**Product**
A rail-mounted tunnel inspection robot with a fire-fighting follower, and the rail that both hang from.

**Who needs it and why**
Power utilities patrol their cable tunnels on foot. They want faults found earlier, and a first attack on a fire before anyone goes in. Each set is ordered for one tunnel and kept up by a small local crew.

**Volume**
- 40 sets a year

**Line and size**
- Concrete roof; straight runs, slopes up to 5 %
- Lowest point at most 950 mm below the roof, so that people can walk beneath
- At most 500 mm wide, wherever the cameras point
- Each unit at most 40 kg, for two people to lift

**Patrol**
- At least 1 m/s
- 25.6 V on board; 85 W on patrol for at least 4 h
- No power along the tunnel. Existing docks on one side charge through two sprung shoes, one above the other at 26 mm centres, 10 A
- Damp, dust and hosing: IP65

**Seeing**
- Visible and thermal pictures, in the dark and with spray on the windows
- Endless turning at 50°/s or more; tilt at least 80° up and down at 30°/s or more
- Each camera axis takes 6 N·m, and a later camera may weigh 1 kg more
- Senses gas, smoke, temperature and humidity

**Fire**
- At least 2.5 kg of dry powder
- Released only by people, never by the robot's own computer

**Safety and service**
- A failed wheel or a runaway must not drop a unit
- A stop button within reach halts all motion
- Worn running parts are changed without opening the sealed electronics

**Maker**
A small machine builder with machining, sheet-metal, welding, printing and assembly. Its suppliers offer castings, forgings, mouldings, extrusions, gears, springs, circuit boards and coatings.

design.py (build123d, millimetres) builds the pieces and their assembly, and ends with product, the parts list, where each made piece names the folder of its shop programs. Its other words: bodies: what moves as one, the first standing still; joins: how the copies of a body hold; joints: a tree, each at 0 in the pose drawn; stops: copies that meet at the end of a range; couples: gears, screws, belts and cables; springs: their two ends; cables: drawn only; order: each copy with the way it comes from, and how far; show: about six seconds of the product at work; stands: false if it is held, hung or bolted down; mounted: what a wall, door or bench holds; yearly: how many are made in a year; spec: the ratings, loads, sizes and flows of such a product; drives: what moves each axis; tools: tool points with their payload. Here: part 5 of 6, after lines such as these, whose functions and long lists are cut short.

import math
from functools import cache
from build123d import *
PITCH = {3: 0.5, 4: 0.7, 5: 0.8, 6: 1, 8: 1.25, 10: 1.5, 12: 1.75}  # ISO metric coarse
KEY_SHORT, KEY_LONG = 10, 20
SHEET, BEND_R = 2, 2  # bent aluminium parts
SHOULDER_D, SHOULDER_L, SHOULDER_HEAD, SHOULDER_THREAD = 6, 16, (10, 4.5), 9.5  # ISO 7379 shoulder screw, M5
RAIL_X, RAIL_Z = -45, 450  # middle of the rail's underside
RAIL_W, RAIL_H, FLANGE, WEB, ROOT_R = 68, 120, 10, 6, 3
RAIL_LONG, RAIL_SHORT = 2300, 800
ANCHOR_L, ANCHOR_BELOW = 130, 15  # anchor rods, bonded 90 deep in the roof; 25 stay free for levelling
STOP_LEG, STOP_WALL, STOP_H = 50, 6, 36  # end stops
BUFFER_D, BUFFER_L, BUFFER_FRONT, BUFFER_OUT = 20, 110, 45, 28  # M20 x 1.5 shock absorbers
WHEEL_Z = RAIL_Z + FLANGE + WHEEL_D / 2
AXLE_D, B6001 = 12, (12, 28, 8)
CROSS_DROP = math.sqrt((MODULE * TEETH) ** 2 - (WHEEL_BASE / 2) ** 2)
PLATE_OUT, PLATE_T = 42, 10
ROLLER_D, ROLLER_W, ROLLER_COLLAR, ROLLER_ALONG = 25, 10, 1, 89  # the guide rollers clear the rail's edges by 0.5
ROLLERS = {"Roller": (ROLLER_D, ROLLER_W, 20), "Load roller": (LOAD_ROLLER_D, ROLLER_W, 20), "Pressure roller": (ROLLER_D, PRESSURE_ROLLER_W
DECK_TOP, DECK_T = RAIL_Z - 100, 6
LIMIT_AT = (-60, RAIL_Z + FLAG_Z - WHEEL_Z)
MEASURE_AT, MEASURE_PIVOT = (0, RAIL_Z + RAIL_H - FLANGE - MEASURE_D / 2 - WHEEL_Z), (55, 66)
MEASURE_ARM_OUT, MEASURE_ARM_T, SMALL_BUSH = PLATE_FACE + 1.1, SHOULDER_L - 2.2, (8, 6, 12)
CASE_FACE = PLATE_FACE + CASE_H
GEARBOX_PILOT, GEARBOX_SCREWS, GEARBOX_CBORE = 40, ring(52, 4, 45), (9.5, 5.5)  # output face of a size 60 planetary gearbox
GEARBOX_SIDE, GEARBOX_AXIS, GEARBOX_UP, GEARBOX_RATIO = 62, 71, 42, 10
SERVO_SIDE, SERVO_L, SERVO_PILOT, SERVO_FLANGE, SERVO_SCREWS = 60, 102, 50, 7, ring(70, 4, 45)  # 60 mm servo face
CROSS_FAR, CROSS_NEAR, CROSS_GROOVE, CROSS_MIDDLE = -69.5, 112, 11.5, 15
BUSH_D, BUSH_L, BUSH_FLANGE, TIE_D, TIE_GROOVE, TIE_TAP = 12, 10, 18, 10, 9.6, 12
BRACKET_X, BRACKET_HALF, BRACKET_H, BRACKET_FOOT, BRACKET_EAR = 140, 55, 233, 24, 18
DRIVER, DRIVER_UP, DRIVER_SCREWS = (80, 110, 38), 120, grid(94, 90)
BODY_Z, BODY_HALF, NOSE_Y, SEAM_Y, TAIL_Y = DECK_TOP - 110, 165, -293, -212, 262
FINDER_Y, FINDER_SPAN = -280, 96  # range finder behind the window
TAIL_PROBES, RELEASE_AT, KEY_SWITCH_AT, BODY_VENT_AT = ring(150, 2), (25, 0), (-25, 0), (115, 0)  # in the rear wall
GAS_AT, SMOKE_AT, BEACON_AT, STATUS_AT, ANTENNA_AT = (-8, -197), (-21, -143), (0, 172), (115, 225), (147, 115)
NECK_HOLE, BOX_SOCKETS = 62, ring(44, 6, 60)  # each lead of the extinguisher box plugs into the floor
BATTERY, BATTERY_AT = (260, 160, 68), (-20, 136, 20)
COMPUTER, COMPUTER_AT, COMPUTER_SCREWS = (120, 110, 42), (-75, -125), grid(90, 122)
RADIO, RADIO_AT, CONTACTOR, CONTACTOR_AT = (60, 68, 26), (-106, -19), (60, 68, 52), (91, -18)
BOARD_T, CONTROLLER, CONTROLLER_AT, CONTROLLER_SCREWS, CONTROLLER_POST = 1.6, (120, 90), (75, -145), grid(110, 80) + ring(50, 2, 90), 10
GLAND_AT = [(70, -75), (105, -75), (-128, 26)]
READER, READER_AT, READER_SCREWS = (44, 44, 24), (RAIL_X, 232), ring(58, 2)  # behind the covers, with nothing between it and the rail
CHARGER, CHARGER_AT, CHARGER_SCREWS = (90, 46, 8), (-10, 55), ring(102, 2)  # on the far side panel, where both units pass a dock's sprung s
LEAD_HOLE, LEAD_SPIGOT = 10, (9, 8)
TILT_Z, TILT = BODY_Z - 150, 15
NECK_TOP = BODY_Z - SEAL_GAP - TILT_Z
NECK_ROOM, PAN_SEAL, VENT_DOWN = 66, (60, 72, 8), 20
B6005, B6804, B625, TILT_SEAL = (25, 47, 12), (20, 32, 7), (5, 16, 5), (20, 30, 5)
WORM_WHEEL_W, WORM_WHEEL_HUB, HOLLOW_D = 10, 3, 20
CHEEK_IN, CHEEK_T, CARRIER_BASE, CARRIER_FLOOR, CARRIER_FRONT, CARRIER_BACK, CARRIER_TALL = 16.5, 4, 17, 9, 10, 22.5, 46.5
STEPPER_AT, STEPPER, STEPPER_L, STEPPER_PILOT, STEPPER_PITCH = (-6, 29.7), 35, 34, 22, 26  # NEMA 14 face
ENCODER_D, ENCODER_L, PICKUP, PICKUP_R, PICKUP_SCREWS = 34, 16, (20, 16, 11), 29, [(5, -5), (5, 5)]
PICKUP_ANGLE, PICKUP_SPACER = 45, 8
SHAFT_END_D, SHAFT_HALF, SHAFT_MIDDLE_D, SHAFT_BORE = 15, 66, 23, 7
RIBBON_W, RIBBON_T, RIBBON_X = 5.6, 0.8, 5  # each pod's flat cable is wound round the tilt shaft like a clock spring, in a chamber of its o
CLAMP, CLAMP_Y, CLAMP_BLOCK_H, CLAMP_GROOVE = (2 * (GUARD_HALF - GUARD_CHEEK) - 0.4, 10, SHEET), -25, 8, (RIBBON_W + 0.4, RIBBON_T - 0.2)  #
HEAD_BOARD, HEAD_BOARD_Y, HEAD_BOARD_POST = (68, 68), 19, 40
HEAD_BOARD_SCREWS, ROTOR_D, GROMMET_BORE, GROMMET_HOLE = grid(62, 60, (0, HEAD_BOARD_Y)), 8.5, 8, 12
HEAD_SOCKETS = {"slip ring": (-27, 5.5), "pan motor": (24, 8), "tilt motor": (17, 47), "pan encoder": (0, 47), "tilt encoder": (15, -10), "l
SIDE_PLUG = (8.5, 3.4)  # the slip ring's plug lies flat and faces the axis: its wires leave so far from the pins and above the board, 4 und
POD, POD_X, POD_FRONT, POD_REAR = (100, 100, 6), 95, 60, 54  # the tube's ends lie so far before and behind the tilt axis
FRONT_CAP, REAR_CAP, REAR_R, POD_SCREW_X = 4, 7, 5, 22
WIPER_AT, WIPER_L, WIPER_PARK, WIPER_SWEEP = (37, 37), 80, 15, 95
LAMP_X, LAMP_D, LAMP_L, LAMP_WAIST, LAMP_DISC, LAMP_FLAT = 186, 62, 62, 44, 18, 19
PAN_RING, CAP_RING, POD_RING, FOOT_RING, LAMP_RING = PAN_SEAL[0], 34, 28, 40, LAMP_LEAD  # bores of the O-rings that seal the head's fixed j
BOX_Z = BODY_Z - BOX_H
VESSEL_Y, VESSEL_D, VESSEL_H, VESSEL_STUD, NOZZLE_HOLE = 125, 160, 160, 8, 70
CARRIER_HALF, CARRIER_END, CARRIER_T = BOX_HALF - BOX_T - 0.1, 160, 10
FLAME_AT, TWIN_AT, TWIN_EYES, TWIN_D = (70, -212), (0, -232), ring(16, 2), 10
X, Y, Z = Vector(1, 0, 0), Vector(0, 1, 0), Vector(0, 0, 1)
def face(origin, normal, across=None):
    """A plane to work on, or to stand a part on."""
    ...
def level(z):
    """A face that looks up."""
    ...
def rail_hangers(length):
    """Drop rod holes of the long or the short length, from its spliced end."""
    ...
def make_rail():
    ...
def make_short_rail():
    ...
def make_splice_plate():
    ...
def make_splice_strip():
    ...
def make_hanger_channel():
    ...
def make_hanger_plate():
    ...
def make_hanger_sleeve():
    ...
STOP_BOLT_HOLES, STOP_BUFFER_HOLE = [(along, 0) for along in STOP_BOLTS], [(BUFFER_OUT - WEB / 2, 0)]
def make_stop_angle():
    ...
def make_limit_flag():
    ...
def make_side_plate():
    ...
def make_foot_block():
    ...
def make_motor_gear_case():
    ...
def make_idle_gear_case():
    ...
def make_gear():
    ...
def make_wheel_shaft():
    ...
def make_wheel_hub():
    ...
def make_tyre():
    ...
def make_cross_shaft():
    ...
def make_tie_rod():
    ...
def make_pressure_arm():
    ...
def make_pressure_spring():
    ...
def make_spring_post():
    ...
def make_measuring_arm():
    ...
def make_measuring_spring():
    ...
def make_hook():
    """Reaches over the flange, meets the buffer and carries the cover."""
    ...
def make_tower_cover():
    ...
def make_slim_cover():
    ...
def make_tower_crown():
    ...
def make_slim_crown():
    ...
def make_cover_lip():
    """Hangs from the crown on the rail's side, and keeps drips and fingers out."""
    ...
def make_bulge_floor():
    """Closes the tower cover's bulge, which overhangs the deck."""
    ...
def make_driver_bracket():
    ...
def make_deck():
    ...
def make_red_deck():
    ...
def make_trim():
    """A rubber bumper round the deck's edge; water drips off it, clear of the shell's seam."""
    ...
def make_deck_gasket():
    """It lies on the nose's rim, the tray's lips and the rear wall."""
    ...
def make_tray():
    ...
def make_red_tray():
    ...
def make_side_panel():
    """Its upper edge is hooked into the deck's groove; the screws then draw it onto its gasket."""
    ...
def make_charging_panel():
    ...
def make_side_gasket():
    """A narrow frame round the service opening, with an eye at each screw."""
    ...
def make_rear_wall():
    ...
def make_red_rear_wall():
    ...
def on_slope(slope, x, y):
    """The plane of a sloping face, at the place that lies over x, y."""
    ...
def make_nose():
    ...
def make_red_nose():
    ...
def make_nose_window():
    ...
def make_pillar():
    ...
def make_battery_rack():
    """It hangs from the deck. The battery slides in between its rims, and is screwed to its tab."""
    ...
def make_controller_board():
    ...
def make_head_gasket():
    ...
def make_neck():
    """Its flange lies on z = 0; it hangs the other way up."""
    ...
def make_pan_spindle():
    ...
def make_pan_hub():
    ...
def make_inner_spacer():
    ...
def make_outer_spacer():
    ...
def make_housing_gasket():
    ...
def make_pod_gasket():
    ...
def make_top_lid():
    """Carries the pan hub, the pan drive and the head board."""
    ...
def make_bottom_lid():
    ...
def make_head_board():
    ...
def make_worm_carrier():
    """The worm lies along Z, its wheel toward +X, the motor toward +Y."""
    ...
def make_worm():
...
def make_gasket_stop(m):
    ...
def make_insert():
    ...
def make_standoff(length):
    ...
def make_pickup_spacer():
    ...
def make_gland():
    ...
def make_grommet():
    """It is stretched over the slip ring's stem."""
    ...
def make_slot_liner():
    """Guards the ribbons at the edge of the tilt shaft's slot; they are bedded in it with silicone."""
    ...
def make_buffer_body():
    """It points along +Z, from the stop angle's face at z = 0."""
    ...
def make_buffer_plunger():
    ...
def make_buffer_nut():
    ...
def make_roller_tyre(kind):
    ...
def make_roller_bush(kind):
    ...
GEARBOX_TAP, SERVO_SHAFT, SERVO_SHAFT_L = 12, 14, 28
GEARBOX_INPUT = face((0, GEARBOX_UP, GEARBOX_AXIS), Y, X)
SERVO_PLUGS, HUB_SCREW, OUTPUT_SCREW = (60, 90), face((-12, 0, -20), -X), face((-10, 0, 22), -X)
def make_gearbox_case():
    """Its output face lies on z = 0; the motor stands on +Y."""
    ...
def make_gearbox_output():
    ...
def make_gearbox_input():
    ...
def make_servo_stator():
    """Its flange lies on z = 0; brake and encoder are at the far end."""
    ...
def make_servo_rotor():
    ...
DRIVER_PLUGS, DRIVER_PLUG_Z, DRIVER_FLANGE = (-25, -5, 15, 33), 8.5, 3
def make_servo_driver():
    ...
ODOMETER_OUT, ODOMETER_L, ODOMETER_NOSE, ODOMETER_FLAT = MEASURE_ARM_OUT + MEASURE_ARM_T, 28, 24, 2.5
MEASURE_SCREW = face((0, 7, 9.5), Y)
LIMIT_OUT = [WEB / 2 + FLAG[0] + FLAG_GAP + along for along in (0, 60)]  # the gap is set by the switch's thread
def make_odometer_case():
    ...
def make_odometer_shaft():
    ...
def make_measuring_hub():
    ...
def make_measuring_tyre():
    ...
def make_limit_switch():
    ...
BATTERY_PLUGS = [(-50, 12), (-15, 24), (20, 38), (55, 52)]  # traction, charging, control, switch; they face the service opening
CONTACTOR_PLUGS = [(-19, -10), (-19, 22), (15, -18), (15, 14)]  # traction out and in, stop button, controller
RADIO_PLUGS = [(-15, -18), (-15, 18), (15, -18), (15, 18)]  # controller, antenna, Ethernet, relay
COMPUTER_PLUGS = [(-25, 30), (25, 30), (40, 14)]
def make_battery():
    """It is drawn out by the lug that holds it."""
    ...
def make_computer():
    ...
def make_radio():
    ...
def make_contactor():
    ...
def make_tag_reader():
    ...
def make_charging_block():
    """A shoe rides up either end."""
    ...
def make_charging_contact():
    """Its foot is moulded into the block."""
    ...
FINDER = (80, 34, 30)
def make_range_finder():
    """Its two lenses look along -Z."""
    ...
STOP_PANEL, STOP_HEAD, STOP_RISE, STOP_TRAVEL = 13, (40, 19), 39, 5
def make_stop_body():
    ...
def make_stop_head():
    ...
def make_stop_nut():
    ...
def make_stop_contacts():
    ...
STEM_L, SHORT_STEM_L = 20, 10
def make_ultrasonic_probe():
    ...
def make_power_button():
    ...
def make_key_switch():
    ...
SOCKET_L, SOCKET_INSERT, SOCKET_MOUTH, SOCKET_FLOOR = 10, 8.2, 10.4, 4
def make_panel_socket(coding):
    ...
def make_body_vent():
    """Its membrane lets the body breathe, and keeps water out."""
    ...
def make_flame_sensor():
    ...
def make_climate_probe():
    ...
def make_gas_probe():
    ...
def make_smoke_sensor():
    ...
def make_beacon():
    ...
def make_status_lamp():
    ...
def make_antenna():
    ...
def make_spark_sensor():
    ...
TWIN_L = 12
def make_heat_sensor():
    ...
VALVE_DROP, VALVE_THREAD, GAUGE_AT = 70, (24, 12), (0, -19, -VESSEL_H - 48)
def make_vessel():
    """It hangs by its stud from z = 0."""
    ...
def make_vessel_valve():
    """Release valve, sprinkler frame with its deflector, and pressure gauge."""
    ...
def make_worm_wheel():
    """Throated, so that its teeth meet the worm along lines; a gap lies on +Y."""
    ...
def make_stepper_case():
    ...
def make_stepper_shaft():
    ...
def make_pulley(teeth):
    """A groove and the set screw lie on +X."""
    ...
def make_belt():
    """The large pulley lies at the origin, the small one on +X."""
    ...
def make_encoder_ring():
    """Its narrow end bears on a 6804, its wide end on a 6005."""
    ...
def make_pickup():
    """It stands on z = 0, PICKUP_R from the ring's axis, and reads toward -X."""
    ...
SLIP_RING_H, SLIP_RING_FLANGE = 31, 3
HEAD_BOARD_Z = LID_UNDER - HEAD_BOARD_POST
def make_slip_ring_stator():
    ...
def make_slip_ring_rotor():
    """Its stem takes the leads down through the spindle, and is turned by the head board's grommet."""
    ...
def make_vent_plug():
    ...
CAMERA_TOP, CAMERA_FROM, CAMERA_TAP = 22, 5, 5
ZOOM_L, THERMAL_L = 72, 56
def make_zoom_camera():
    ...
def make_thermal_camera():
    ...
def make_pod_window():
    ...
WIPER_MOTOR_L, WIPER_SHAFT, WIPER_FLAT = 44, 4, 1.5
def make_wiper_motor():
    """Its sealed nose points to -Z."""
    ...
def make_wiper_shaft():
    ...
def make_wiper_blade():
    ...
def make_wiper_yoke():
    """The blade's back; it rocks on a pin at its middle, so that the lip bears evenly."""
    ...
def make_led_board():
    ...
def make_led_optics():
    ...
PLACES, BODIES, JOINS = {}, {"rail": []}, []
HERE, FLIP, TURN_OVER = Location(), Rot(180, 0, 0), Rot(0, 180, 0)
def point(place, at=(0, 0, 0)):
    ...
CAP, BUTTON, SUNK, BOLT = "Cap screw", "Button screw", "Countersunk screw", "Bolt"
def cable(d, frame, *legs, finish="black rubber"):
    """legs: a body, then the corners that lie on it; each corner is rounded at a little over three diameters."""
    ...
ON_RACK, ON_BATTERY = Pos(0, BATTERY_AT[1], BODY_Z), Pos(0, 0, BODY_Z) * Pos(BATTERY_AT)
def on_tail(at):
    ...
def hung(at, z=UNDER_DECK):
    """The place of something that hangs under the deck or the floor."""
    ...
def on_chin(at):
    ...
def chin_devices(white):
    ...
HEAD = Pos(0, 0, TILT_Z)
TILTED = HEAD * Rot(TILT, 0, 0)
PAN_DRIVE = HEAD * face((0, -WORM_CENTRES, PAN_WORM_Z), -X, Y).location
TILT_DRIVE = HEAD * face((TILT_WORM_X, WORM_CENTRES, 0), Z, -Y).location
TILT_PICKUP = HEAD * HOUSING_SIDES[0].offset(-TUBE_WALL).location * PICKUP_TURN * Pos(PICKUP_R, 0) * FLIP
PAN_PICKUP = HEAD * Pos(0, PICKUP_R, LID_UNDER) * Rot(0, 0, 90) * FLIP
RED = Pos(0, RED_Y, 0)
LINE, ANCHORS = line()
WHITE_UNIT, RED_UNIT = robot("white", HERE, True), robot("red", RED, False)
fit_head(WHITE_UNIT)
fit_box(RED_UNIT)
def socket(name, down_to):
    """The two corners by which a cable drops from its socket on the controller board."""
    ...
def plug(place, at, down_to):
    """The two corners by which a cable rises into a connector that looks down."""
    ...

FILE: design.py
def wire_unit(unit, frame, white):
    lay = lambda d, *corners, **look: cable(d, frame, unit, *corners, **look)
    battery = [point(ON_BATTERY, (BATTERY[0] / 2 + 3, y, z)) for y, z in BATTERY_PLUGS]
    to_battery = lambda k, x: ((x, *battery[k][1:]), battery[k])
    contactor = lambda k, z: plug(hung(CONTACTOR_AT), (*CONTACTOR_PLUGS[k], CONTACTOR[2] + 3), z)
    radio = lambda k, z: plug(hung(RADIO_AT), (*RADIO_PLUGS[k], RADIO[2] + 3), z)
    side, edge = BRACKET_X + SHEET + DRIVER_PLUG_Z, DRIVER[0] / 2 + 4
    power, signal, drive, encoder = (DECK_TOP + DRIVER_UP + up for up in DRIVER_PLUGS)
    (ax, ay), (bx, by), (cx, cy) = GLAND_AT
    motor_x, motor_z = RAIL_X + CASE_FACE + GEARBOX_AXIS, WHEEL_Z - CROSS_DROP + GEARBOX_UP
    odometer_z, limit_y, limit_z = WHEEL_Z + MEASURE_AT[1], LIMIT_AT[0], WHEEL_Z + LIMIT_AT[1]

    # traction
    lay(7, *contactor(1, BODY_Z + 24)[::-1], *to_battery(0, 140), finish="orange rubber")
    lay(7, *contactor(0, BODY_Z + 24)[::-1], (bx, by, BODY_Z + 24), (bx, by, power), (side, by, power), (side, -edge, power), finish="orange rubber")
    lay(5, *socket("drive", BODY_Z + 60), (ax, ay, BODY_Z + 60), (ax, ay, signal), (side, ay, signal), (side, -edge, signal))
    for d, z, out, up in ((6, drive, -70, SERVO_PLUGS[0]), (5, encoder, -86, SERVO_PLUGS[1])):
        lay(d, (side, -edge, z), (side, out, z), (motor_x, out, z), (motor_x, out, motor_z + up), (motor_x, -SERVO_SIDE / 2 - 12, motor_z + up))
    lay(4, (RAIL_X + LIMIT_OUT[1], limit_y, limit_z), (48, limit_y, limit_z), (48, 70, limit_z), (side, 70, limit_z), (side, 70, drive), (side, edge, drive))
    lay(4, (RAIL_X - LIMIT_OUT[1], -limit_y, limit_z), (-140, -limit_y, limit_z), (-140, 86, DECK_TOP + 6), (side, 86, DECK_TOP + 6), (side, 70, signal), (side, edge, signal))
    lay(5, *socket("odometer", BODY_Z + 36), (cx, -62, BODY_Z + 36), (cx, cy, BODY_Z + 36), (cx, cy, DECK_TOP + 42), (-157, 12, DECK_TOP + 90),
        f"{unit} measuring arm", (-157, 0, odometer_z), (RAIL_X - ODOMETER_OUT - ODOMETER_L, 0, odometer_z))

    # supply, stop circuit, radio and position tags
    lay(5, *socket("battery", BODY_Z + 50), (141, -92, BODY_Z + 50), *to_battery(2, 141))
    y, z = CHARGER_AT[0], BODY_Z + CHARGER_AT[1]
    lay(5, (LEAD_SPIGOT[1] - BODY_HALF, y, z), (-135, y, z), (-75, 24, battery[1][2]), (147, 24, battery[1][2]), *to_battery(1, 147))
    lay(4, *socket("contactor", BODY_Z + 22), *contactor(3, BODY_Z + 22))
    lay(4, *socket("radio", BODY_Z + 55), *radio(0, BODY_Z + 55))
    run, over, top_run = (BODY_Z + SHEET + up for up in (5, 8.5, 12))
    lay(4, *socket("reader", BODY_Z + 66), (3, -172, BODY_Z + 66), (3, -60, BODY_Z + 66), (RAIL_X, 0, BODY_Z + 66), (RAIL_X, 0, top_run), (-63, 25, top_run), (-63, 70, top_run),
        (*READER_AT, top_run), (*READER_AT, DECK_TOP - LEAD_SPIGOT[1]))
    corner = radio(1, run)
    lay(3, (ANTENNA_AT[0], ANTENNA_AT[1] - 6, run), (ANTENNA_AT[0], 66, run), (corner[0][0], 66, run), *corner)

    # under the battery to the rear wall
    def to_tail(at, length, z, aside=0):
        x, y, up = point(on_tail(at), (aside, 0, -length))
        return (x, 130, z), (x, y - 12, z), (x, y - 12, up), (x, y, up)

    for at in TAIL_PROBES:
        lay(3, *socket("tail", top_run), (-at[0], -70, top_run), *to_tail(at, STEM_L, top_run)[1:])
    lay(3, *socket("release", over), (95, -60, over), (95, 80, over), *to_tail(RELEASE_AT, SHORT_STEM_L, over))
    if not white:
        lay(3, *socket("arming", run), (64, -70, run), (64, 80, run), *to_tail(KEY_SWITCH_AT, STEM_L, run, -4))
        corner = radio(3, run)
        lay(3, *corner[::-1], (corner[0][0], 80, run), *to_tail(KEY_SWITCH_AT, STEM_L, run, 4))

    # nose
    lay(4, *socket("finder", BODY_Z + 64), (20, -222, BODY_Z + 64), (20, FINDER_Y + FINDER[2], BODY_Z + 64))
    for piece, at in chin_devices(white):
        inward = lambda z, y=0: point(on_chin(at), (0, y, -z))
        if piece == "Stop button":
            start, turn = inward(39, -19), inward(39, -50)
            lay(4, start, turn, *contactor(2, turn[2]))
        elif piece == "Power button":
            turn = inward(36)
            lay(3, inward(STEM_L), turn, (147, -198, turn[2]), (149, 0, battery[3][2]), *to_battery(3, 149))
        else:
            turn = inward(66)
            lay(3, *socket("chin", turn[2]), turn, inward(STEM_L))
    if not white:
        return

    # sensors and signals under the floor, computer, and the feed to the head
    for (x, y), z in ((GAS_AT, BODY_Z + 40), (SMOKE_AT, BODY_Z + 36)):
        lay(3, *socket("floor", z), (x, y, z), (x, y, BODY_Z + SHORT_STEM_L))
    lay(3, *socket("output 2", run), (31, -70, run), (31, 60, run), (0, 110, run), (0, BEACON_AT[1] - 6, run))
    lay(3, *socket("output 1", run), (STATUS_AT[0], -70, run), (STATUS_AT[0], STATUS_AT[1] - 6, run))
    computer = [point(hung(COMPUTER_AT), (-COMPUTER[0] / 2 - 3, y, z)) for y, z in COMPUTER_PLUGS]
    lay(4, *socket("computer", computer[0][2]), (15, *computer[0][1:]), computer[0])
    top = TILT_Z + NECK_TOP + SLIP_RING_H
    lay(4, computer[1], (6, *computer[1][1:]), (6, -40, computer[1][2]), (-3, 0, computer[1][2]), (-3, 0, top), finish="blue rubber")
    lay(4, computer[2], (16, *computer[2][1:]), (16, -20, computer[2][2]), (-62, -19, BODY_Z + 60), (-102, -19, BODY_Z + 60), *radio(2, BODY_Z + 60), finish="blue rubber")
    lay(5, *socket("head", BODY_Z + 72), (26, -50, BODY_Z + 72), (4, 0, BODY_Z + 62), (4, 0, top))


LOOP_TURNS, LOOP_R, LOOP_CORNERS = 2.5, (12.8, 17.3), 48  # 260 of ribbon from clamp to slot; between the stop pins it winds from 2.24 to 2.76 turns, which need 240


def service_loop(s):
    """Its corners in the head's frame, from the drum's floor to the shaft's slot."""
    sweep, corners = math.radians(360 * LOOP_TURNS + TILT), []
    for share in [(k + 0.5) / LOOP_CORNERS for k in range(LOOP_CORNERS)]:
        radius = (LOOP_R[1] + share * (LOOP_R[0] - LOOP_R[1])) / math.cos(sweep / LOOP_CORNERS / 2)
        corners.append((s * RIBBON_X, radius * math.sin(share * sweep), -radius * math.cos(share * sweep)))
    return corners


def wire_head():
    """Each lead from the board to the tilt axis has slack enough to lower the housing 70 from the top lid, where its plug is reached."""
    lay = lambda d, *corners: cable(d, HEAD, "pan", *corners)
    over = lambda name, z: ((*HEAD_SOCKETS[name], z), (*HEAD_SOCKETS[name], HEAD_BOARD_Z))
    under = lambda name, z: ((*HEAD_SOCKETS[name], HEAD_BOARD_Z - BOARD_T), (*HEAD_SOCKETS[name], z))
    local = lambda place, at: point(HEAD.inverse() * place, at)
    (x, y), z = HEAD_SOCKETS["slip ring"], HEAD_BOARD_Z + SIDE_PLUG[1]
    lay(2.4, (-ROTOR_D / 2, 0, z), (x + SIDE_PLUG[0] + 4, y, z), (x + SIDE_PLUG[0], y, z))
    start = local(PAN_DRIVE, (*STEPPER_AT, CHEEK_IN - STEPPER_L))
    start[2] += 10
    lay(2, start, (25, *start[1:]), (25, -20, 55), *over("pan motor", 55))
    start = local(TILT_DRIVE, (STEPPER_AT[0], STEPPER_AT[1] + STEPPER / 2, -13))
    lay(2, start, (34, *start[1:]), (34, 54, -12), (34, 54, 3), (34, 24, 3), (34, 24, 18), (28, 55, 18), (28, 55, 57), *over("tilt motor", 57))
    start = local(PAN_PICKUP, (PICKUP[0] / 2, 0, PICKUP[2] / 2))
    lay(2, start, *over("pan encoder", start[2]))
    end = [local(TILT_PICKUP, (PICKUP[0] / 2 + out, 0, PICKUP_SPACER + PICKUP[2] / 2)) for out in (14, 0)]
    lay(2, *under("tilt encoder", 22), (15, -22, 12), (15, -40, 12), (15, -52, -4), (30, -52, -4), (25, -52, end[0][2]), *end)
    for s, name, length in ((1, "right pod", ZOOM_L), (-1, "left pod", THERMAL_L)):
        tilted = lambda *at: local(TILTED, at)
        rear = FRONT_T + CAMERA_FROM + length - POD_FRONT - FRONT_CAP
        camera = lambda x, y, z: tilted(s * (POD_X + x), y, z)
        loop, x, clamped, past_nut = service_loop(s), s * RIBBON_X, CLAMP_SEAT.origin.Z + CLAMP_GROOVE[1] / 2, s * (SHAFT_HALF + 3.5)
        slack = [(x, -10, 24), (x, -22, 12), (x, -53, 12), (x, -53, 2), (x, -33, 2), (x, -33, -8), (x, -53, -8), (x, -53, clamped)]
        cable(RIBBON_T, HEAD, "pan", *under(name, 24), *slack, *loop[:LOOP_CORNERS // 2], "tilt", *loop[LOOP_CORNERS // 2:], tilted(x, 0, LOOP_R[0]), tilted(x, 0, 0),
              tilted(past_nut, 0, 0), tilted(past_nut, 45, 0), camera(0, 45, 0), camera(0, rear, 0))
        led = LAMP_FLOOR - LAMP_MID
        cable(2.5, HEAD, "tilt", camera(12, rear, 0), camera(12, rear + 10, 0), camera(34, rear + 10, 0), camera(34, 0, 0), camera(LAMP_X - POD_X, 0, 0), camera(LAMP_X - POD_X, -led, 0))
        tail, up = FRONT_T + WIPER_MOTOR_L - POD_FRONT - FRONT_CAP, s * WIPER_AT[1]
        cable(3, HEAD, "tilt", camera(12, rear, s * 14), camera(12, 40, s * 14), camera(WIPER_AT[0], 40, up), camera(WIPER_AT[0], tail, up))


def wire_box():
    low = BODY_Z - CARRIER_T - VESSEL_H - 12
    places = iter(BOX_SOCKETS)

    def lay(name, z, *corners):
        x, y = next(places)
        cable(3, RED, "red", *socket(name, BODY_Z + 44), (x, y, BODY_Z + 44), (x, y, BODY_Z + SHORT_STEM_L))
        cable(3, RED, "red", (x, y, BODY_Z - SOCKET_L), (x, y, z), *corners)

    for s, name in ((1, "output 1"), (-1, "output 2")):
        lay(name, low, (0, s * 60, low), (0, s * (VESSEL_Y - 16), low))
        half = Pos(0, 0, BOX_Z) * Rot(0, 0, 90 + 90 * s)
        for at, stem, z in ((FLAME_AT, SHORT_STEM_L, 30), (TWIN_AT, TWIN_L, 26)):
            start, turn = (point(half * on_slope(BOX_CHIN_FACE, *at).location, (0, 0, -depth)) for depth in (stem, z))
            lay("box", turn[2], (-s * 100, s * 20, turn[2]), (-s * 100, s * 175, turn[2]), turn, start)


wire_unit("white", HERE, True)
wire_unit("red", RED, False)
wire_head()
wire_box()


if __name__ == "__main__":
    assembly = Compound(children=[
        *[place * make_rail() for place in PLACES["Rail"]],  # Rail
        *[place * make_short_rail() for place in PLACES["Short rail"]],  # Short rail
        *[place * make_splice_plate() for place in PLACES["Splice plate"]],  # Splice plate
        *[place * make_splice_strip() for place in PLACES["Splice strip"]],  # Splice strip
        *[place * make_hanger_channel() for place in PLACES["Hanger channel"]],  # Hanger channel
        *[place * make_hanger_plate() for place in PLACES["Hanger plate"]],  # Hanger plate
        *[place * make_hanger_sleeve() for place in PLACES["Hanger sleeve"]],  # Hanger sleeve
        *[place * make_stop_angle() for place in PLACES["Stop angle"]],  # Stop angle
        *[place * make_limit_flag() for place in PLACES["Limit flag"]],  # Limit flag
        *[place * make_side_plate() for place in PLACES["Side plate"]],  # Side plate
        *[place * make_foot_block() for place in PLACES["Foot block"]],  # Foot block
        *[place * make_motor_gear_case() for place in PLACES["Motor gear case"]],  # Motor gear case
        *[place * make_idle_gear_case() for place in PLACES["Idle gear case"]],  # Idle gear case
        *[place * make_gear() for place in PLACES["Gear"]],  # Gear
        *[place * make_wheel_shaft() for place in PLACES["Wheel shaft"]],  # Wheel shaft
        *[place * make_wheel_hub() for place in PLACES["Wheel hub"]],  # Wheel hub
        *[place * make_tyre() for place in PLACES["Tyre"]],  # Tyre
        *[place * make_cross_shaft() for place in PLACES["Cross shaft"]],  # Cross shaft
        *[place * make_tie_rod() for place in PLACES["Tie rod"]],  # Tie rod
        *[place * make_pressure_arm() for place in PLACES["Pressure arm"]],  # Pressure arm
        *[place * make_pressure_spring() for place in PLACES["Pressure spring"]],  # Pressure spring
        *[place * make_spring_post() for place in PLACES["Spring post"]],  # Spring post
        *[place * make_measuring_arm() for place in PLACES["Measuring arm"]],  # Measuring arm
        *[place * make_measuring_spring() for place in PLACES["Measuring spring"]],  # Measuring spring
        *[place * make_hook() for place in PLACES["Hook"]],  # Hook
        *[place * make_tower_cover() for place in PLACES["Tower cover"]],  # Tower cover
        *[place * make_tower_cover() for place in PLACES["Red tower cover"]],  # Red tower cover
        *[place * make_slim_cover() for place in PLACES["Slim cover"]],  # Slim cover
        *[place * make_slim_cover() for place in PLACES["Red slim cover"]],  # Red slim cover
        *[place * make_tower_crown() for place in PLACES["Tower crown"]],  # Tower crown
        *[place * make_tower_crown() for place in PLACES["Red tower crown"]],  # Red tower crown
        *[place * make_slim_crown() for place in PLACES["Slim crown"]],  # Slim crown
        *[place * make_slim_crown() for place in PLACES["Red slim crown"]],  # Red slim crown
        *[place * make_cover_lip() for place in PLACES["Cover lip"]],  # Cover lip
        *[place * make_cover_lip() for place in PLACES["Red cover lip"]],  # Red cover lip
        *[place * make_bulge_floor() for place in PLACES["Bulge floor"]],  # Bulge floor
        *[place * make_bulge_floor() for place in PLACES["Red bulge floor"]],  # Red bulge floor
        *[place * make_driver_bracket() for place in PLACES["Driver bracket"]],  # Driver bracket
        *[place * make_deck() for place in PLACES["Deck"]],  # Deck
        *[place * make_red_deck() for place in PLACES["Red deck"]],  # Red deck
        *[place * make_trim() for place in PLACES["Trim"]],  # Trim
        *[place * make_trim() for place in PLACES["Red trim"]],  # Red trim
        *[place * make_tray() for place in PLACES["Tray"]],  # Tray
        *[place * make_red_tray() for place in PLACES["Red tray"]],  # Red tray
        *[place * make_side_panel() for place in PLACES["Side panel"]],  # Side panel
        *[place * make_side_panel() for place in PLACES["Red side panel"]],  # Red side panel
        *[place * make_charging_panel() for place in PLACES["Charging panel"]],  # Charging panel
        *[place * make_charging_panel() for place in PLACES["Red charging panel"]],  # Red charging panel
        *[place * make_side_gasket() for place in PLACES["Side gasket"]],  # Side gasket
        *[place * make_deck_gasket() for place in PLACES["Deck gasket"]],  # Deck gasket
        *[place * make_rear_wall() for place in PLACES["Rear wall"]],  # Rear wall
        *[place * make_red_rear_wall() for place in PLACES["Red rear wall"]],  # Red rear wall
        *[place * make_nose() for place in PLACES["Nose"]],  # Nose
        *[place * make_red_nose() for place in PLACES["Red nose"]],  # Red nose
        *[place * make_nose_window() for place in PLACES["Nose window"]],  # Nose window
        *[place * make_pillar() for place in PLACES["Pillar"]],  # Pillar
        *[place * make_battery_rack() for place in PLACES["Battery rack"]],  # Battery rack
        *[place * make_controller_board() for place in PLACES["Controller board"]],  # Controller board
        *[place * make_head_gasket() for place in PLACES["Head gasket"]],  # Head gasket
        *[place * make_housing_gasket() for place in PLACES["Housing gasket"]],  # Housing gasket
        *[place * make_pod_gasket() for place in PLACES["Pod gasket"]],  # Pod gasket
        *[place * make_neck() for place in PLACES["Neck"]],  # Neck
        *[place * make_pan_spindle() for place in PLACES["Pan spindle"]],  # Pan spindle
        *[place * make_pan_hub() for place in PLACES["Pan hub"]],  # Pan hub
        *[place * make_inner_spacer() for place in PLACES["Inner spacer"]],  # Inner spacer
        *[place * make_outer_spacer() for place in PLACES["Outer spacer"]],  # Outer spacer
        *[place * make_top_lid() for place in PLACES["Top lid"]],  # Top lid
        *[place * make_bottom_lid() for place in PLACES["Bottom lid"]],  # Bottom lid
        *[place * make_head_board() for place in PLACES["Head board"]],  # Head board
        *[place * make_worm_carrier() for place in PLACES["Worm carrier"]],  # Worm carrier
        *[place * make_worm() for place in PLACES["Worm"]],  # Worm
        *[place * make_clutch_sleeve() for place in PLACES["Clutch sleeve"]],  # Clutch sleeve
        *[place * make_clutch_collar() for place in PLACES["Clutch collar"]],  # Clutch collar
        *[place * make_centre_housing() for place in PLACES["Centre housing"]],  # Centre housing
        *[place * make_bearing_cap() for place in PLACES["Bearing cap"]],  # Bearing cap
        *[place * make_tilt_shaft() for place in PLACES["Tilt shaft"]],  # Tilt shaft
        *[place * make_cable_guard() for place in PLACES["Cable guard"]],  # Cable guard
        *[place * make_cable_clamp() for place in PLACES["Cable clamp"]],  # Cable clamp
        *[place * make_pod_tube() for place in PLACES["Pod tube"]],  # Pod tube
        *[place * make_pod_hub() for place in PLACES["Pod hub"]],  # Pod hub
        *[place * make_camera_front() for place in PLACES["Camera front"]],  # Camera front
        *[place * make_pod_back() for place in PLACES["Pod back"]],  # Pod back
        *[place * make_camera_bracket() for place in PLACES["Camera bracket"]],  # Camera bracket
        *[place * make_wiper_hub() for place in PLACES["Wiper hub"]],  # Wiper hub
        *[place * make_wiper_arm() for place in PLACES["Wiper arm"]],  # Wiper arm
        *[place * make_wiper_spring() for place in PLACES["Wiper spring"]],  # Wiper spring
        *[place * make_lamp_body() for place in PLACES["Lamp body"]],  # Lamp body
        *[place * make_lamp_foot() for place in PLACES["Lamp foot"]],  # Lamp foot
        *[place * make_lamp_lens() for place in PLACES["Clear lens"]],  # Clear lens
        *[place * make_lamp_lens() for place in PLACES["Opal lens"]],  # Opal lens
        *[place * make_vessel_carrier() for place in PLACES["Vessel carrier"]],  # Vessel carrier
        *[place * make_box_half() for place in PLACES["Box half"]],  # Box half
        *[place * make_box_end() for place in PLACES["Box end"]],  # Box end
        *[place * make_box_brow() for place in PLACES["Box brow"]],  # Box brow
        *[place * make_seam_strap() for place in PLACES["Seam strap"]],  # Seam strap
        *[place * make_servo_stator() for place in PLACES["Servo stator"]],  # Servo stator
        *[place * make_servo_rotor() for place in PLACES["Servo rotor"]],  # Servo rotor
        *[place * make_gearbox_case() for place in PLACES["Gearbox case"]],  # Gearbox case
        *[place * make_gearbox_output() for place in PLACES["Gearbox output"]],  # Gearbox output
        *[place * make_gearbox_input() for place in PLACES["Gearbox input"]],  # Gearbox input
        *[place * make_servo_driver() for place in PLACES["Servo driver"]],  # Servo driver
        *[place * make_roller_tyre("Roller") for place in PLACES["Roller tyre"]],  # Roller tyre
        *[place * make_roller_bush("Roller") for place in PLACES["Roller bush"]],  # Roller bush
        *[place * make_roller_tyre("Load roller") for place in PLACES["Load roller tyre"]],  # Load roller tyre
        *[place * make_roller_bush("Load roller") for place in PLACES["Load roller bush"]],  # Load roller bush
        *[place * make_roller_tyre("Pressure roller") for place in PLACES["Pressure roller tyre"]],  # Pressure roller tyre
        *[place * make_roller_bush("Pressure roller") for place in PLACES["Pressure roller bush"]],  # Pressure roller bush
        *[place * make_odometer_case() for place in PLACES["Odometer case"]],  # Odometer case
        *[place * make_odometer_shaft() for place in PLACES["Odometer shaft"]],  # Odometer shaft
        *[place * make_measuring_hub() for place in PLACES["Measuring hub"]],  # Measuring hub
        *[place * make_measuring_tyre() for place in PLACES["Measuring tyre"]],  # Measuring tyre
        *[place * make_limit_switch() for place in PLACES["Limit switch"]],  # Limit switch
        *[place * make_battery() for place in PLACES["Battery"]],  # Battery
        *[place * make_computer() for place in PLACES["Computer"]],  # Computer
        *[place * make_radio() for place in PLACES["Radio"]],  # Radio
        *[place * make_contactor() for place in PLACES["Safety contactor"]],  # Safety contactor
        *[place * make_tag_reader() for place in PLACES["Tag reader"]],  # Tag reader
        *[place * make_charging_block() for place in PLACES["Charging block"]],  # Charging block
        *[place * make_charging_contact() for place in PLACES["Charging contact"]],  # Charging contact
        *[place * make_range_finder() for place in PLACES["Range finder"]],  # Range finder
        *[place * make_stop_body() for place in PLACES["Stop button body"]],  # Stop button body
        *[place * make_stop_head() for place in PLACES["Stop button head"]],  # Stop button head
        *[place * make_stop_nut() for place in PLACES["Stop button nut"]],  # Stop button nut
        *[place * make_stop_contacts() for place in PLACES["Stop button contacts"]],  # Stop button contacts
        *[place * make_ultrasonic_probe() for place in PLACES["Ultrasonic probe"]],  # Ultrasonic probe
        *[place * make_power_button() for place in PLACES["Power button"]],  # Power button
        *[place * make_key_switch() for place in PLACES["Key switch"]],  # Key switch
        *[place * make_panel_socket("A") for place in PLACES["Panel socket"]],  # Panel socket
        *[place * make_panel_socket("B") for place in PLACES["Valve socket"]],  # Valve socket
        *[place * make_body_vent() for place in PLACES["Body vent"]],  # Body vent
        *[place * make_climate_probe() for place in PLACES["Climate probe"]],  # Climate probe
        *[place * make_flame_sensor() for place in PLACES["Flame sensor"]],  # Flame sensor
        *[place * make_gas_probe() for place in PLACES["Gas probe"]],  # Gas probe
        *[place * make_smoke_sensor() for place in PLACES["Smoke sensor"]],  # Smoke sensor
        *[place * make_beacon() for place in PLACES["Beacon"]],  # Beacon
        *[place * make_status_lamp() for place in PLACES["Status lamp"]],  # Status lamp
        *[place * make_antenna() for place in PLACES["Antenna"]],  # Antenna
        *[place * make_spark_sensor() for place in PLACES["Spark sensor"]],  # Spark sensor
        *[place * make_heat_sensor() for place in PLACES["Heat sensor"]],  # Heat sensor
        *[place * make_vessel() for place in PLACES["Extinguisher vessel"]],  # Extinguisher vessel
        *[place * make_vessel_valve() for place in PLACES["Extinguisher valve"]],  # Extinguisher valve

        *[place * make_worm_wheel() for place in PLACES["Worm wheel"]],  # Worm wheel
        *[place * make_stepper_case() for place in PLACES["Stepper case"]],  # Stepper case
        *[place * make_stepper_shaft() for place in PLACES["Stepper shaft"]],  # Stepper shaft
        *[place * make_pulley(40) for place in PLACES["Pulley 40"]],  # Pulley 40
        *[place * make_pulley(20) for place in PLACES["Pulley 20"]],  # Pulley 20
        *[place * make_belt() for place in PLACES["Belt"]],  # Belt
        *[place * make_encoder_ring() for place in PLACES["Encoder ring"]],  # Encoder ring
        *[place * make_pickup() for place in PLACES["Encoder pickup"]],  # Encoder pickup
        *[place * make_slip_ring_stator() for place in PLACES["Slip ring stator"]],  # Slip ring stator
        *[place * make_slip_ring_rotor() for place in PLACES["Slip ring rotor"]],  # Slip ring rotor
        *[place * make_zoom_camera() for place in PLACES["Zoom camera"]],  # Zoom camera
        *[place * make_thermal_camera() for place in PLACES["Thermal camera"]],  # Thermal camera
        *[place * make_pod_window() for place in PLACES["Camera window"]],  # Camera window
        *[place * make_pod_window() for place in PLACES["Thermal window"]],  # Thermal window
        *[place * make_wiper_motor() for place in PLACES["Wiper motor"]],  # Wiper motor
        *[place * make_wiper_shaft() for place in PLACES["Wiper shaft"]],  # Wiper shaft
        *[place * make_wiper_blade() for place in PLACES["Wiper blade"]],  # Wiper blade
        *[place * make_wiper_yoke() for place in PLACES["Wiper yoke"]],  # Wiper yoke
        *[place * make_led_board() for place in PLACES["LED board"]],  # LED board
        *[place * make_led_optics() for place in PLACES["LED optics"]],  # LED optics
        *[place * make_vent_plug() for place in PLACES["Vent plug"]],  # Vent plug
        *[place * make_inner_ring(B6001) for place in PLACES["Bearing 6001 inner ring"]],  # Bearing 6001 inner ring
        *[place * make_outer_ring(B6001) for place in PLACES["Bearing 6001 outer ring"]],  # Bearing 6001 outer ring
        *[place * make_inner_ring(B6005) for place in PLACES["Bearing 6005 inner ring"]],  # Bearing 6005 inner ring
        *[place * make_outer_ring(B6005) for place in PLACES["Bearing 6005 outer ring"]],  # Bearing 6005 outer ring
        *[place * make_inner_ring(B6804) for place in PLACES["Bearing 6804 inner ring"]],  # Bearing 6804 inner ring
        *[place * make_outer_ring(B6804) for place in PLACES["Bearing 6804 outer ring"]],  # Bearing 6804 outer ring
        *[place * make_inner_ring(B625) for place in PLACES["Bearing F625 inner ring"]],  # Bearing F625 inner ring
        *[place * make_flanged_outer_ring() for place in PLACES["Bearing F625 outer ring"]],  # Bearing F625 outer ring
        *[place * make_lip_seal(PAN_SEAL) for place in PLACES["Pan seal"]],  # Pan seal
        *[place * make_lip_seal(TILT_SEAL) for place in PLACES["Tilt seal"]],  # Tilt seal
        *[place * make_o_ring(HOLLOW_D) for place in PLACES["O-ring"]],  # O-ring
        *[place * make_o_ring(PAN_RING) for place in PLACES["O-ring 60x1.5"]],  # O-ring 60x1.5
        *[place * make_o_ring(CAP_RING) for place in PLACES["O-ring 34x1.5"]],  # O-ring 34x1.5
        *[place * make_o_ring(POD_RING) for place in PLACES["O-ring 28x1.5"]],  # O-ring 28x1.5
        *[place * make_o_ring(FOOT_RING) for place in PLACES["O-ring 40x1.5"]],  # O-ring 40x1.5
        *[place * make_o_ring(LAMP_RING) for place in PLACES["O-ring 6x1.5"]],  # O-ring 6x1.5
        *[place * make_bush(TIE_D, BUSH_D, BUSH_L, BUSH_FLANGE) for place in PLACES["Bush"]],  # Bush
        *[place * make_bush(SHOULDER_D, *SMALL_BUSH) for place in PLACES["Small bush"]],  # Small bush
        *[place * make_buffer_body() for place in PLACES["Buffer body"]],  # Buffer body
        *[place * make_buffer_plunger() for place in PLACES["Buffer plunger"]],  # Buffer plunger
        *[place * make_buffer_nut() for place in PLACES["Buffer nut"]],  # Buffer nut
        *[place * make_grommet() for place in PLACES["Grommet"]],  # Grommet
        *[place * make_slot_liner() for place in PLACES["Slot liner"]],  # Slot liner
        *[place * make_gland() for place in PLACES["Cable gland"]],  # Cable gland
        *[place * make_tolerance_ring() for place in PLACES["Tolerance ring"]],  # Tolerance ring
        *[place * make_gasket_stop(3) for place in PLACES["Gasket stop M3"]],  # Gasket stop M3
        *[place * make_gasket_stop(4) for place in PLACES["Gasket stop M4"]],  # Gasket stop M4
        *[place * make_gasket_stop(6) for place in PLACES["Gasket stop M6"]],  # Gasket stop M6
        *[place * make_insert() for place in PLACES["Insert M3"]],  # Insert M3
        *[place * make_clinch_nut(3) for place in PLACES["Clinch nut M3"]],  # Clinch nut M3
        *[place * make_clinch_nut(4) for place in PLACES["Clinch nut M4"]],  # Clinch nut M4
        *[place * make_e_clip() for place in PLACES["E-clip"]],  # E-clip
        *[place * make_circlip(TIE_GROOVE) for place in PLACES["Circlip 10"]],  # Circlip 10
        *[place * make_circlip(CROSS_GROOVE) for place in PLACES["Circlip 12"]],  # Circlip 12
        *[place * make_shim() for place in PLACES["Shim ring"]],  # Shim ring
        *[place * make_key(KEY_SHORT) for place in PLACES["Key 4x10"]],  # Key 4x10
        *[place * make_key(KEY_LONG) for place in PLACES["Key 4x20"]],  # Key 4x20
        *[place * make_wheel_washer() for place in PLACES["Wheel washer"]],  # Wheel washer
        *[place * make_pickup_spacer() for place in PLACES["Pickup spacer"]],  # Pickup spacer
        *[place * make_standoff(CONTROLLER_POST) for place in PLACES["Standoff M3x10"]],  # Standoff M3x10
        *[place * make_standoff(HEAD_BOARD_POST) for place in PLACES["Standoff M3x40"]],  # Standoff M3x40
        *[place * make_lock_nut(12) for place in PLACES["Lock nut M12"]],  # Lock nut M12
        *[place * make_lock_nut(22) for place in PLACES["Lock nut M22"]],  # Lock nut M22
        *[place * make_ring_nut(20) for place in PLACES["Ring nut M20"]],  # Ring nut M20
        *[place * make_ring_nut(15) for place in PLACES["Ring nut M15"]],  # Ring nut M15
        *[place * make_cap_screw(3, 30) for place in PLACES["Cap screw M3x30"]],  # Cap screw M3x30
        *[place * make_cap_screw(4, 16) for place in PLACES["Cap screw M4x16"]],  # Cap screw M4x16
        *[place * make_cap_screw(4, 8) for place in PLACES["Cap screw M4x8"]],  # Cap screw M4x8
        *[place * make_cap_screw(5, 16) for place in PLACES["Cap screw M5x16"]],  # Cap screw M5x16
        *[place * make_cap_screw(5, 35) for place in PLACES["Cap screw M5x35"]],  # Cap screw M5x35
        *[place * make_cap_screw(5, 8) for place in PLACES["Cap screw M5x8"]],  # Cap screw M5x8
        *[place * make_cap_screw(6, 16) for place in PLACES["Cap screw M6x16"]],  # Cap screw M6x16
        *[place * make_cap_screw(6, 20) for place in PLACES["Cap screw M6x20"]],  # Cap screw M6x20
        *[place * make_cap_screw(6, 25) for place in PLACES["Cap screw M6x25"]],  # Cap screw M6x25
        *[place * make_cap_screw(6, 30) for place in PLACES["Cap screw M6x30"]],  # Cap screw M6x30
        *[place * make_shoulder_screw() for place in PLACES["Shoulder screw"]],  # Shoulder screw
        *[place * make_button_screw(3, 10) for place in PLACES["Button screw M3x10"]],  # Button screw M3x10
        *[place * make_button_screw(3, 6) for place in PLACES["Button screw M3x6"]],  # Button screw M3x6
        *[place * make_button_screw(3, 8) for place in PLACES["Button screw M3x8"]],  # Button screw M3x8
        *[place * make_button_screw(4, 10) for place in PLACES["Button screw M4x10"]],  # Button screw M4x10
        *[place * make_button_screw(4, 12) for place in PLACES["Button screw M4x12"]],  # Button screw M4x12
        *[place * make_button_screw(4, 8) for place in PLACES["Button screw M4x8"]],  # Button screw M4x8
        *[place * make_button_screw(5, 12) for place in PLACES["Button screw M5x12"]],  # Button screw M5x12
        *[place * make_countersunk_screw(3, 12) for place in PLACES["Countersunk screw M3x12"]],  # Countersunk screw M3x12
        *[place * make_countersunk_screw(3, 16) for place in PLACES["Countersunk screw M3x16"]],  # Countersunk screw M3x16
        *[place * make_countersunk_screw(3, 20) for place in PLACES["Countersunk screw M3x20"]],  # Countersunk screw M3x20
        *[place * make_countersunk_screw(3, 8) for place in PLACES["Countersunk screw M3x8"]],  # Countersunk screw M3x8
        *[place * make_countersunk_screw(4, 10) for place in PLACES["Countersunk screw M4x10"]],  # Countersunk screw M4x10
        *[place * make_countersunk_screw(4, 12) for place in PLACES["Countersunk screw M4x12"]],  # Countersunk screw M4x12
        *[place * make_countersunk_screw(5, 12) for place in PLACES["Countersunk screw M5x12"]],  # Countersunk screw M5x12
        *[place * make_countersunk_screw(5, 20) for place in PLACES["Countersunk screw M5x20"]],  # Countersunk screw M5x20
        *[place * make_countersunk_screw(6, 20) for place in PLACES["Countersunk screw M6x20"]],  # Countersunk screw M6x20
        *[place * make_countersunk_screw(6, 25) for place in PLACES["Countersunk screw M6x25"]],  # Countersunk screw M6x25
        *[place * make_bolt(10, 100) for place in PLACES["Bolt M10x100"]],  # Bolt M10x100
        *[place * make_bolt(6, 25) for place in PLACES["Bolt M6x25"]],  # Bolt M6x25
        *[place * make_bolt(8, 16) for place in PLACES["Bolt M8x16"]],  # Bolt M8x16
        *[place * make_set_screw(3, 4) for place in PLACES["Set screw M3x4"]],  # Set screw M3x4
        *[place * make_set_screw(3, 6) for place in PLACES["Set screw M3x6"]],  # Set screw M3x6
        *[place * make_set_screw(4, 4) for place in PLACES["Set screw M4x4"]],  # Set screw M4x4
        *[place * make_set_screw(4, 5) for place in PLACES["Set screw M4x5"]],  # Set screw M4x5
        *[place * make_rod(10, 200) for place in PLACES["Rod M10x200"]],  # Rod M10x200
        *[place * make_rod(10, ANCHOR_L) for place in PLACES["Rod M10x130"]],  # Rod M10x130
        *[place * make_nut(10) for place in PLACES["Nut M10"]],  # Nut M10
        *[place * make_nut(6) for place in PLACES["Nut M6"]],  # Nut M6
        *[place * make_dowel(WIPER_PIN, 12) for place in PLACES["Dowel 2.5x12"]],  # Dowel 2.5x12
        *[place * make_dowel(WIPER_PIN, 8) for place in PLACES["Dowel 2.5x8"]],  # Dowel 2.5x8
        *[place * make_dowel(4, 16) for place in PLACES["Dowel 4x16"]],  # Dowel 4x16
        *[place * make_dowel(5, 14) for place in PLACES["Dowel 5x14"]],  # Dowel 5x14
        *[place * make_dowel(6, 12) for place in PLACES["Dowel 6x12"]],  # Dowel 6x12
    ])


def made(folder, material, finish, *threads):
    return {"folder": folder, "material": material, "finish": finish, **({"threads": list(threads)} if threads else {})}


def bought(name, material, finish, grams, *threads, **more):
    return {"bought": name, "material": material, "finish": finish, "grams": grams, **({"threads": list(threads)} if threads else {}), **more}


def thread(male, d, pitch, start, end):
    return {"male": male, "d": d, "pitch": pitch, "from": list(start), "to": list(end)}


def stem(d, pitch, length):
    return thread(True, d, pitch, (0, 0, 0), (0, 0, -length))


def taps(plane, points, m, depth):
    return [thread(False, m, PITCH[m], point(plane.location, (*at, 0)), point(plane.location, (*at, -depth))) for at in points]


AL, TUBE, AL_SHEET, STAINLESS, COVER = "aluminium 6061-T6", "aluminium 6063-T6", "aluminium 5052-H32", "stainless steel 304", "ABS V0"
WHITE, FIRE_RED, DARK, PALE = "#f4f4f2 paint", "#c8202a paint", "dark grey paint", "#e8e8e4 plastic"
NORMS = {CAP: "ISO4762", BUTTON: "ISO7380", SUNK: "ISO10642", BOLT: "ISO4017", "Set screw": "ISO4026", "Rod": "ROD", "Nut": "ISO4032", "Dowel": "ISO2338", "O-ring": "ORING"}
SERVO = "brushless servo motor 60 mm, 24 V 200 W, 0.64 N m, 3000 rpm, IP65, with spring brake and encoder"
GEARBOX = "right-angle planetary gearbox, size 60, 10:1, IP65, hollow output 12 with keyway"
ROLLER = {kind: f"polyurethane-covered ball bearing roller 6 x {d} x {wide}, inner ring {wide + 2 * ROLLER_COLLAR} long" for kind, (d, wide, _) in ROLLERS.items()}
ODOMETER = "sealed incremental encoder 26 mm, 5 V, M12 nose, D shaft 6"
MEASURING_WHEEL = "measuring wheel 32 x 7 with polyurethane tyre, bore 6"
ABSORBER = "self-compensating shock absorber M20 x 1.5, stroke 50, 30 J, with return spring, cap and lock nut"
BLADE = "wiper blade 64 long, thin rubber lip on a back with a middle pivot"
STOP_BUTTON = "emergency stop button for a 22 mm hole, 40 mm mushroom, latching, two NC contacts"
STEPPER_MOTOR = "stepper motor NEMA 14, 34 long, 1 A, 0.18 N m, D shaft 5 x 19"
F625 = "flanged ball bearing F625-2RS, 5 x 16 x 5"
SLIP_RING = "capsule slip ring 22 mm, 18 ways, 2 A, with two data pairs and a rotor stem"
WIPER_MOTOR = "sealed planetary gear motor 16 mm, 24 V, 20 rpm, 0.2 N m, 8 mm nose and fixing lug, with end switches set to 95 degrees"
LED_LAMP = "LED lamp module 47 mm, 24 V 5 W, five emitters with optics"
EXTINGUISHER = "hanging dry powder extinguisher 1.5 kg, 12 bar, M8 stud, with 24 V 12 W release valve, heat-proof lead with B-coded plug, sprinkler and gauge"
CHARGE = "charging contact block, two poles, 30 V 10 A, with a sealed lead"
VALVE_PORT = (VALVE_THREAD[0], 1.5, (0, 0, -VESSEL_H), (0, 0, VALVE_THREAD[1] - VESSEL_H))
PANEL_22, PANEL_12 = stem(22, 1, STEM_L), stem(12, 1, SHORT_STEM_L)

product = {
    "name": "Rail-mounted tunnel inspection robot with fire-fighting follower",
    "yearly": 40,
    "pieces": {
        "Rail": made("rail", TUBE, "aluminium", *taps(level(RAIL_H), rail_hangers(RAIL_LONG), 10, FLANGE)),
        "Short rail": made("short_rail", TUBE, "aluminium", *taps(level(RAIL_H), rail_hangers(RAIL_SHORT), 10, FLANGE)),
        "Splice plate": made("splice_plate", AL, "aluminium"),
        "Splice strip": made("splice_strip", STAINLESS, "stainless steel"),
        "Hanger channel": made("hanger_channel", "mild steel S235", "zinc steel"),
        "Hanger plate": made("hanger_plate", "mild steel S235", DARK),
        "Hanger sleeve": made("hanger_sleeve", STAINLESS, "stainless steel"),
        "Stop angle": made("stop_angle", TUBE, "aluminium", thread(False, BUFFER_D, 1.5, (STOP_BUFFER_HOLE[0][0], 0, 0), (STOP_BUFFER_HOLE[0][0], STOP_WALL, 0))),
        "Limit flag": made("limit_flag", "mild steel S235", "zinc steel"),
        "Side plate": made("side_plate", AL, "aluminium", thread(False, 12, 1, (*LIMIT_AT, 0), (*LIMIT_AT, PLATE_T))),
        "Foot block": made("foot_block", AL, "aluminium"),
        "Motor gear case": made("motor_gear_case", AL, "aluminium"),
        "Idle gear case": made("idle_gear_case", AL, "aluminium"),
        "Gear": made("gear", "case-hardening steel 16MnCr5", "steel"),
        "Wheel shaft": made("wheel_shaft", "stainless steel 303", "stainless steel"),
        "Wheel hub": made("wheel_hub", AL, "aluminium"),
        "Tyre": made("tyre", "TPU", "black rubber"),
        "Cross shaft": made("cross_shaft", "stainless steel 303", "stainless steel"),
        "Tie rod": made("tie_rod", "stainless steel 303", "stainless steel"),
        "Pressure arm": made("pressure_arm", AL, "aluminium"),
        "Pressure spring": made("pressure_spring", STAINLESS, "stainless steel"),
        "Spring post": made("spring_post", AL, "aluminium"),
        "Measuring arm": made("measuring_arm", AL, "aluminium", thread(False, 12, 1, (*MEASURE_AT, 0), (*MEASURE_AT, MEASURE_ARM_T))),
        "Measuring spring": made("measuring_spring", STAINLESS, "stainless steel"),
        "Hook": made("hook", STAINLESS, "blackened steel"),
        "Tower cover": made("tower_cover", COVER, WHITE),
        "Red tower cover": made("tower_cover", COVER, FIRE_RED),
        "Slim cover": made("slim_cover", COVER, WHITE),
        "Red slim cover": made("slim_cover", COVER, FIRE_RED),
        "Tower crown": made("tower_crown", COVER, WHITE),
        "Red tower crown": made("tower_crown", COVER, FIRE_RED),
        "Slim crown": made("slim_crown", COVER, WHITE),
        "Red slim crown": made("slim_crown", COVER, FIRE_RED),
        "Cover lip": made("cover_lip", COVER, WHITE),
        "Red cover lip": made("cover_lip", COVER, FIRE_RED),
        "Bulge floor": made("bulge_floor", COVER, WHITE),
        "Red bulge floor": made("bulge_floor", COVER, FIRE_RED),
        "Driver bracket": made("driver_bracket", AL_SHEET, "aluminium"),
        "Deck": made("deck", AL, WHITE),
        "Red deck": made("red_deck", AL, FIRE_RED),
        "Trim": made("trim", "rubber EPDM", "#3040b8 plastic"),
        "Red trim": made("trim", "rubber EPDM", "#f0c418 plastic"),
        "Tray": made("tray", AL_SHEET, WHITE),
        "Red tray": made("red_tray", AL_SHEET, FIRE_RED),
        "Side panel": made("side_panel", AL_SHEET, WHITE),
        "Red side panel": made("side_panel", AL_SHEET, FIRE_RED),
        "Charging panel": made("charging_panel", AL_SHEET, WHITE),
        "Red charging panel": made("charging_panel", AL_SHEET, FIRE_RED),
        "Side gasket": made("side_gasket", "foam", PALE),
        "Deck gasket": made("deck_gasket", "foam", PALE),
        "Rear wall": made("rear_wall", AL_SHEET, WHITE),
        "Red rear wall": made("red_rear_wall", AL_SHEET, FIRE_RED),
        "Nose": made("nose", "PA12", WHITE),
        "Red nose": made("red_nose", "PA12", FIRE_RED),
        "Nose window": made("nose_window", "acrylic", "#15161c plastic"),
        "Pillar": made("pillar", AL, "aluminium"),
        "Battery rack": made("battery_rack", AL_SHEET, "aluminium"),
        "Controller board": made("controller_board", "FR4", "green plastic"),
        "Head gasket": made("head_gasket", "foam", "black rubber"),
        "Housing gasket": made("housing_gasket", "foam", PALE),
        "Pod gasket": made("pod_gasket", "foam", PALE),
        "Neck": made("neck", AL, WHITE),
        "Pan spindle": made("pan_spindle", "stainless steel 303", "stainless steel"),
        "Pan hub": made("pan_hub", AL, "aluminium"),
        "Inner spacer": made("inner_spacer", AL, "aluminium"),
        "Outer spacer": made("outer_spacer", AL, "aluminium"),
        "Top lid": made("top_lid", AL, WHITE),
        "Bottom lid": made("bottom_lid", AL, WHITE),
        "Head board": made("head_board", "FR4", "green plastic"),
        "Worm carrier": made("worm_carrier", AL, "aluminium"),
        "Worm": made("worm", "alloy steel 42CrMo4", "steel"),
        "Clutch sleeve": made("clutch_sleeve", "stainless steel 303", "stainless steel"),
        "Clutch collar": made("clutch_collar", "stainless steel 303", "stainless steel"),
        "Centre housing": made("centre_housing", TUBE, WHITE),
        "Bearing cap": made("bearing_cap", AL, "aluminium"),
        "Tilt shaft": made("tilt_shaft", "stainless steel 303", "stainless steel"),
        "Cable guard": made("cable_guard", "PA12", "white plastic"),
        "Cable clamp": made("cable_clamp", AL_SHEET, "aluminium"),
        "Pod tube": made("pod_tube", TUBE, WHITE),
        "Pod hub": made("pod_hub", AL, "aluminium"),
        "Camera front": made("camera_front", AL, WHITE),
        "Pod back": made("pod_back", AL, WHITE),
        "Camera bracket": made("camera_bracket", AL_SHEET, "black anodised aluminium"),
        "Wiper hub": made("wiper_hub", AL, "black anodised aluminium"),
        "Wiper arm": made("wiper_arm", AL, "black anodised aluminium"),
        "Wiper spring": made("wiper_spring", STAINLESS, "stainless steel"),
        "Lamp body": made("lamp_body", AL, WHITE),
        "Lamp foot": made("lamp_foot", AL, WHITE),
        "Clear lens": made("lamp_lens", "acrylic", "clear"),
        "Opal lens": made("lamp_lens", "acrylic", "#e8ecec plastic"),
        "Vessel carrier": made("vessel_carrier", AL, "aluminium"),
        "Box half": made("box_half", AL_SHEET, FIRE_RED),
        "Box end": made("box_end", AL_SHEET, FIRE_RED),
        "Box brow": made("box_brow", AL_SHEET, FIRE_RED),
        "Seam strap": made("seam_strap", AL_SHEET, "#f0c418 paint"),

        "Servo stator": bought(SERVO, "aluminium", "black paint", 1170),
        "Servo rotor": bought(SERVO, "steel", "steel", 130),
        "Gearbox case": bought(GEARBOX, "aluminium", "aluminium", 1200, *taps(face((0, 0, 0), -Z), GEARBOX_SCREWS, 5, GEARBOX_TAP), *taps(GEARBOX_INPUT, SERVO_SCREWS, 5, GEARBOX_TAP)),
        "Gearbox output": bought(GEARBOX, "steel", "steel", 115, *taps(OUTPUT_SCREW, [(0, 0)], 4, 4)),
        "Gearbox input": bought(GEARBOX, "steel", "steel", 135, *taps(HUB_SCREW, [(0, 0)], 4, 5)),
        "Servo driver": bought("servo driver 24 V, 12 A, 24 A peak, CAN, IP65 with sealed plugs, with brake output, brake release input and a limit input for each direction", "aluminium", "black paint", 450),
        "Roller tyre": bought(ROLLER["Roller"], "polyurethane on steel", "white plastic", 12),
        "Roller bush": bought(ROLLER["Roller"], "steel", "steel", 5),
        "Load roller tyre": bought(ROLLER["Load roller"], "polyurethane on steel", "white plastic", 13),
        "Load roller bush": bought(ROLLER["Load roller"], "steel", "steel", 5),
        "Pressure roller tyre": bought(ROLLER["Pressure roller"], "polyurethane on steel", "white plastic", 22),
        "Pressure roller bush": bought(ROLLER["Pressure roller"], "steel", "steel", 8),
        "Odometer case": bought(ODOMETER, "aluminium", "black paint", 50, stem(12, 1, ODOMETER_NOSE)),
        "Odometer shaft": bought(ODOMETER, "stainless steel", "stainless steel", 10),
        "Measuring hub": bought(MEASURING_WHEEL, "aluminium", "aluminium", 6, *taps(MEASURE_SCREW, [(0, 0)], 3, 4)),
        "Measuring tyre": bought(MEASURING_WHEEL, "polyurethane", "black rubber", 4),
        "Limit switch": bought("inductive proximity switch M12, 24 V, NC, range 4 mm, IP67", "brass", "nickel", 25, thread(True, 12, 1, (0, 0, LIMIT_OUT[1]), (0, 0, LIMIT_OUT[0]))),
        "Battery": bought("lithium iron phosphate battery 25.6 V 20 Ah with protection board, thermistor, on-off input, outlets fused 20 A and 10 A, and a one-way charging port", "abs", "blue plastic", 4800),
        "Computer": bought("fanless computer 24 V 15 W, two single-pair Ethernet ports, Ethernet and CAN", "aluminium", "black paint", 700),
        "Radio": bought("industrial wireless bridge 24 V 4 W, Ethernet and RS-485, with a relay output that the control room switches", "aluminium", "dark grey paint", 160),
        "Safety contactor": bought("safety contactor 24 V, two channels, 30 A, with reset input", "pa6", "yellow plastic", 350),
        "Tag reader": bought("UHF tag reader 24 V 1 W, RS-485, with a sealed lead", "abs", "black plastic", 70),
        "Charging block": bought(CHARGE, "pa6", "black plastic", 50),
        "Charging contact": bought(CHARGE, "copper", "copper", 18),
        "Range finder": bought("laser range finder 24 V 2 W, RS-485", "aluminium", "black paint", 120),
        "Stop button body": bought(STOP_BUTTON, "pa6", "black plastic", 14, stem(22, 1.5, STOP_PANEL)),
        "Stop button head": bought(STOP_BUTTON, "pa6", "red plastic", 14),
        "Stop button nut": bought(STOP_BUTTON, "pa6", "grey plastic", 4, thread(False, 22, 1.5, (0, 0, 0), (0, 0, 6))),
        "Stop button contacts": bought(STOP_BUTTON, "pa6", "grey plastic", 28),
        "Ultrasonic probe": bought("ultrasonic distance sensor M22, 24 V, RS-485", "pbt", "light grey plastic", 20, PANEL_22),
        "Power button": bought("latching push button M22, 24 V", "stainless steel", "stainless steel", 30, PANEL_22),
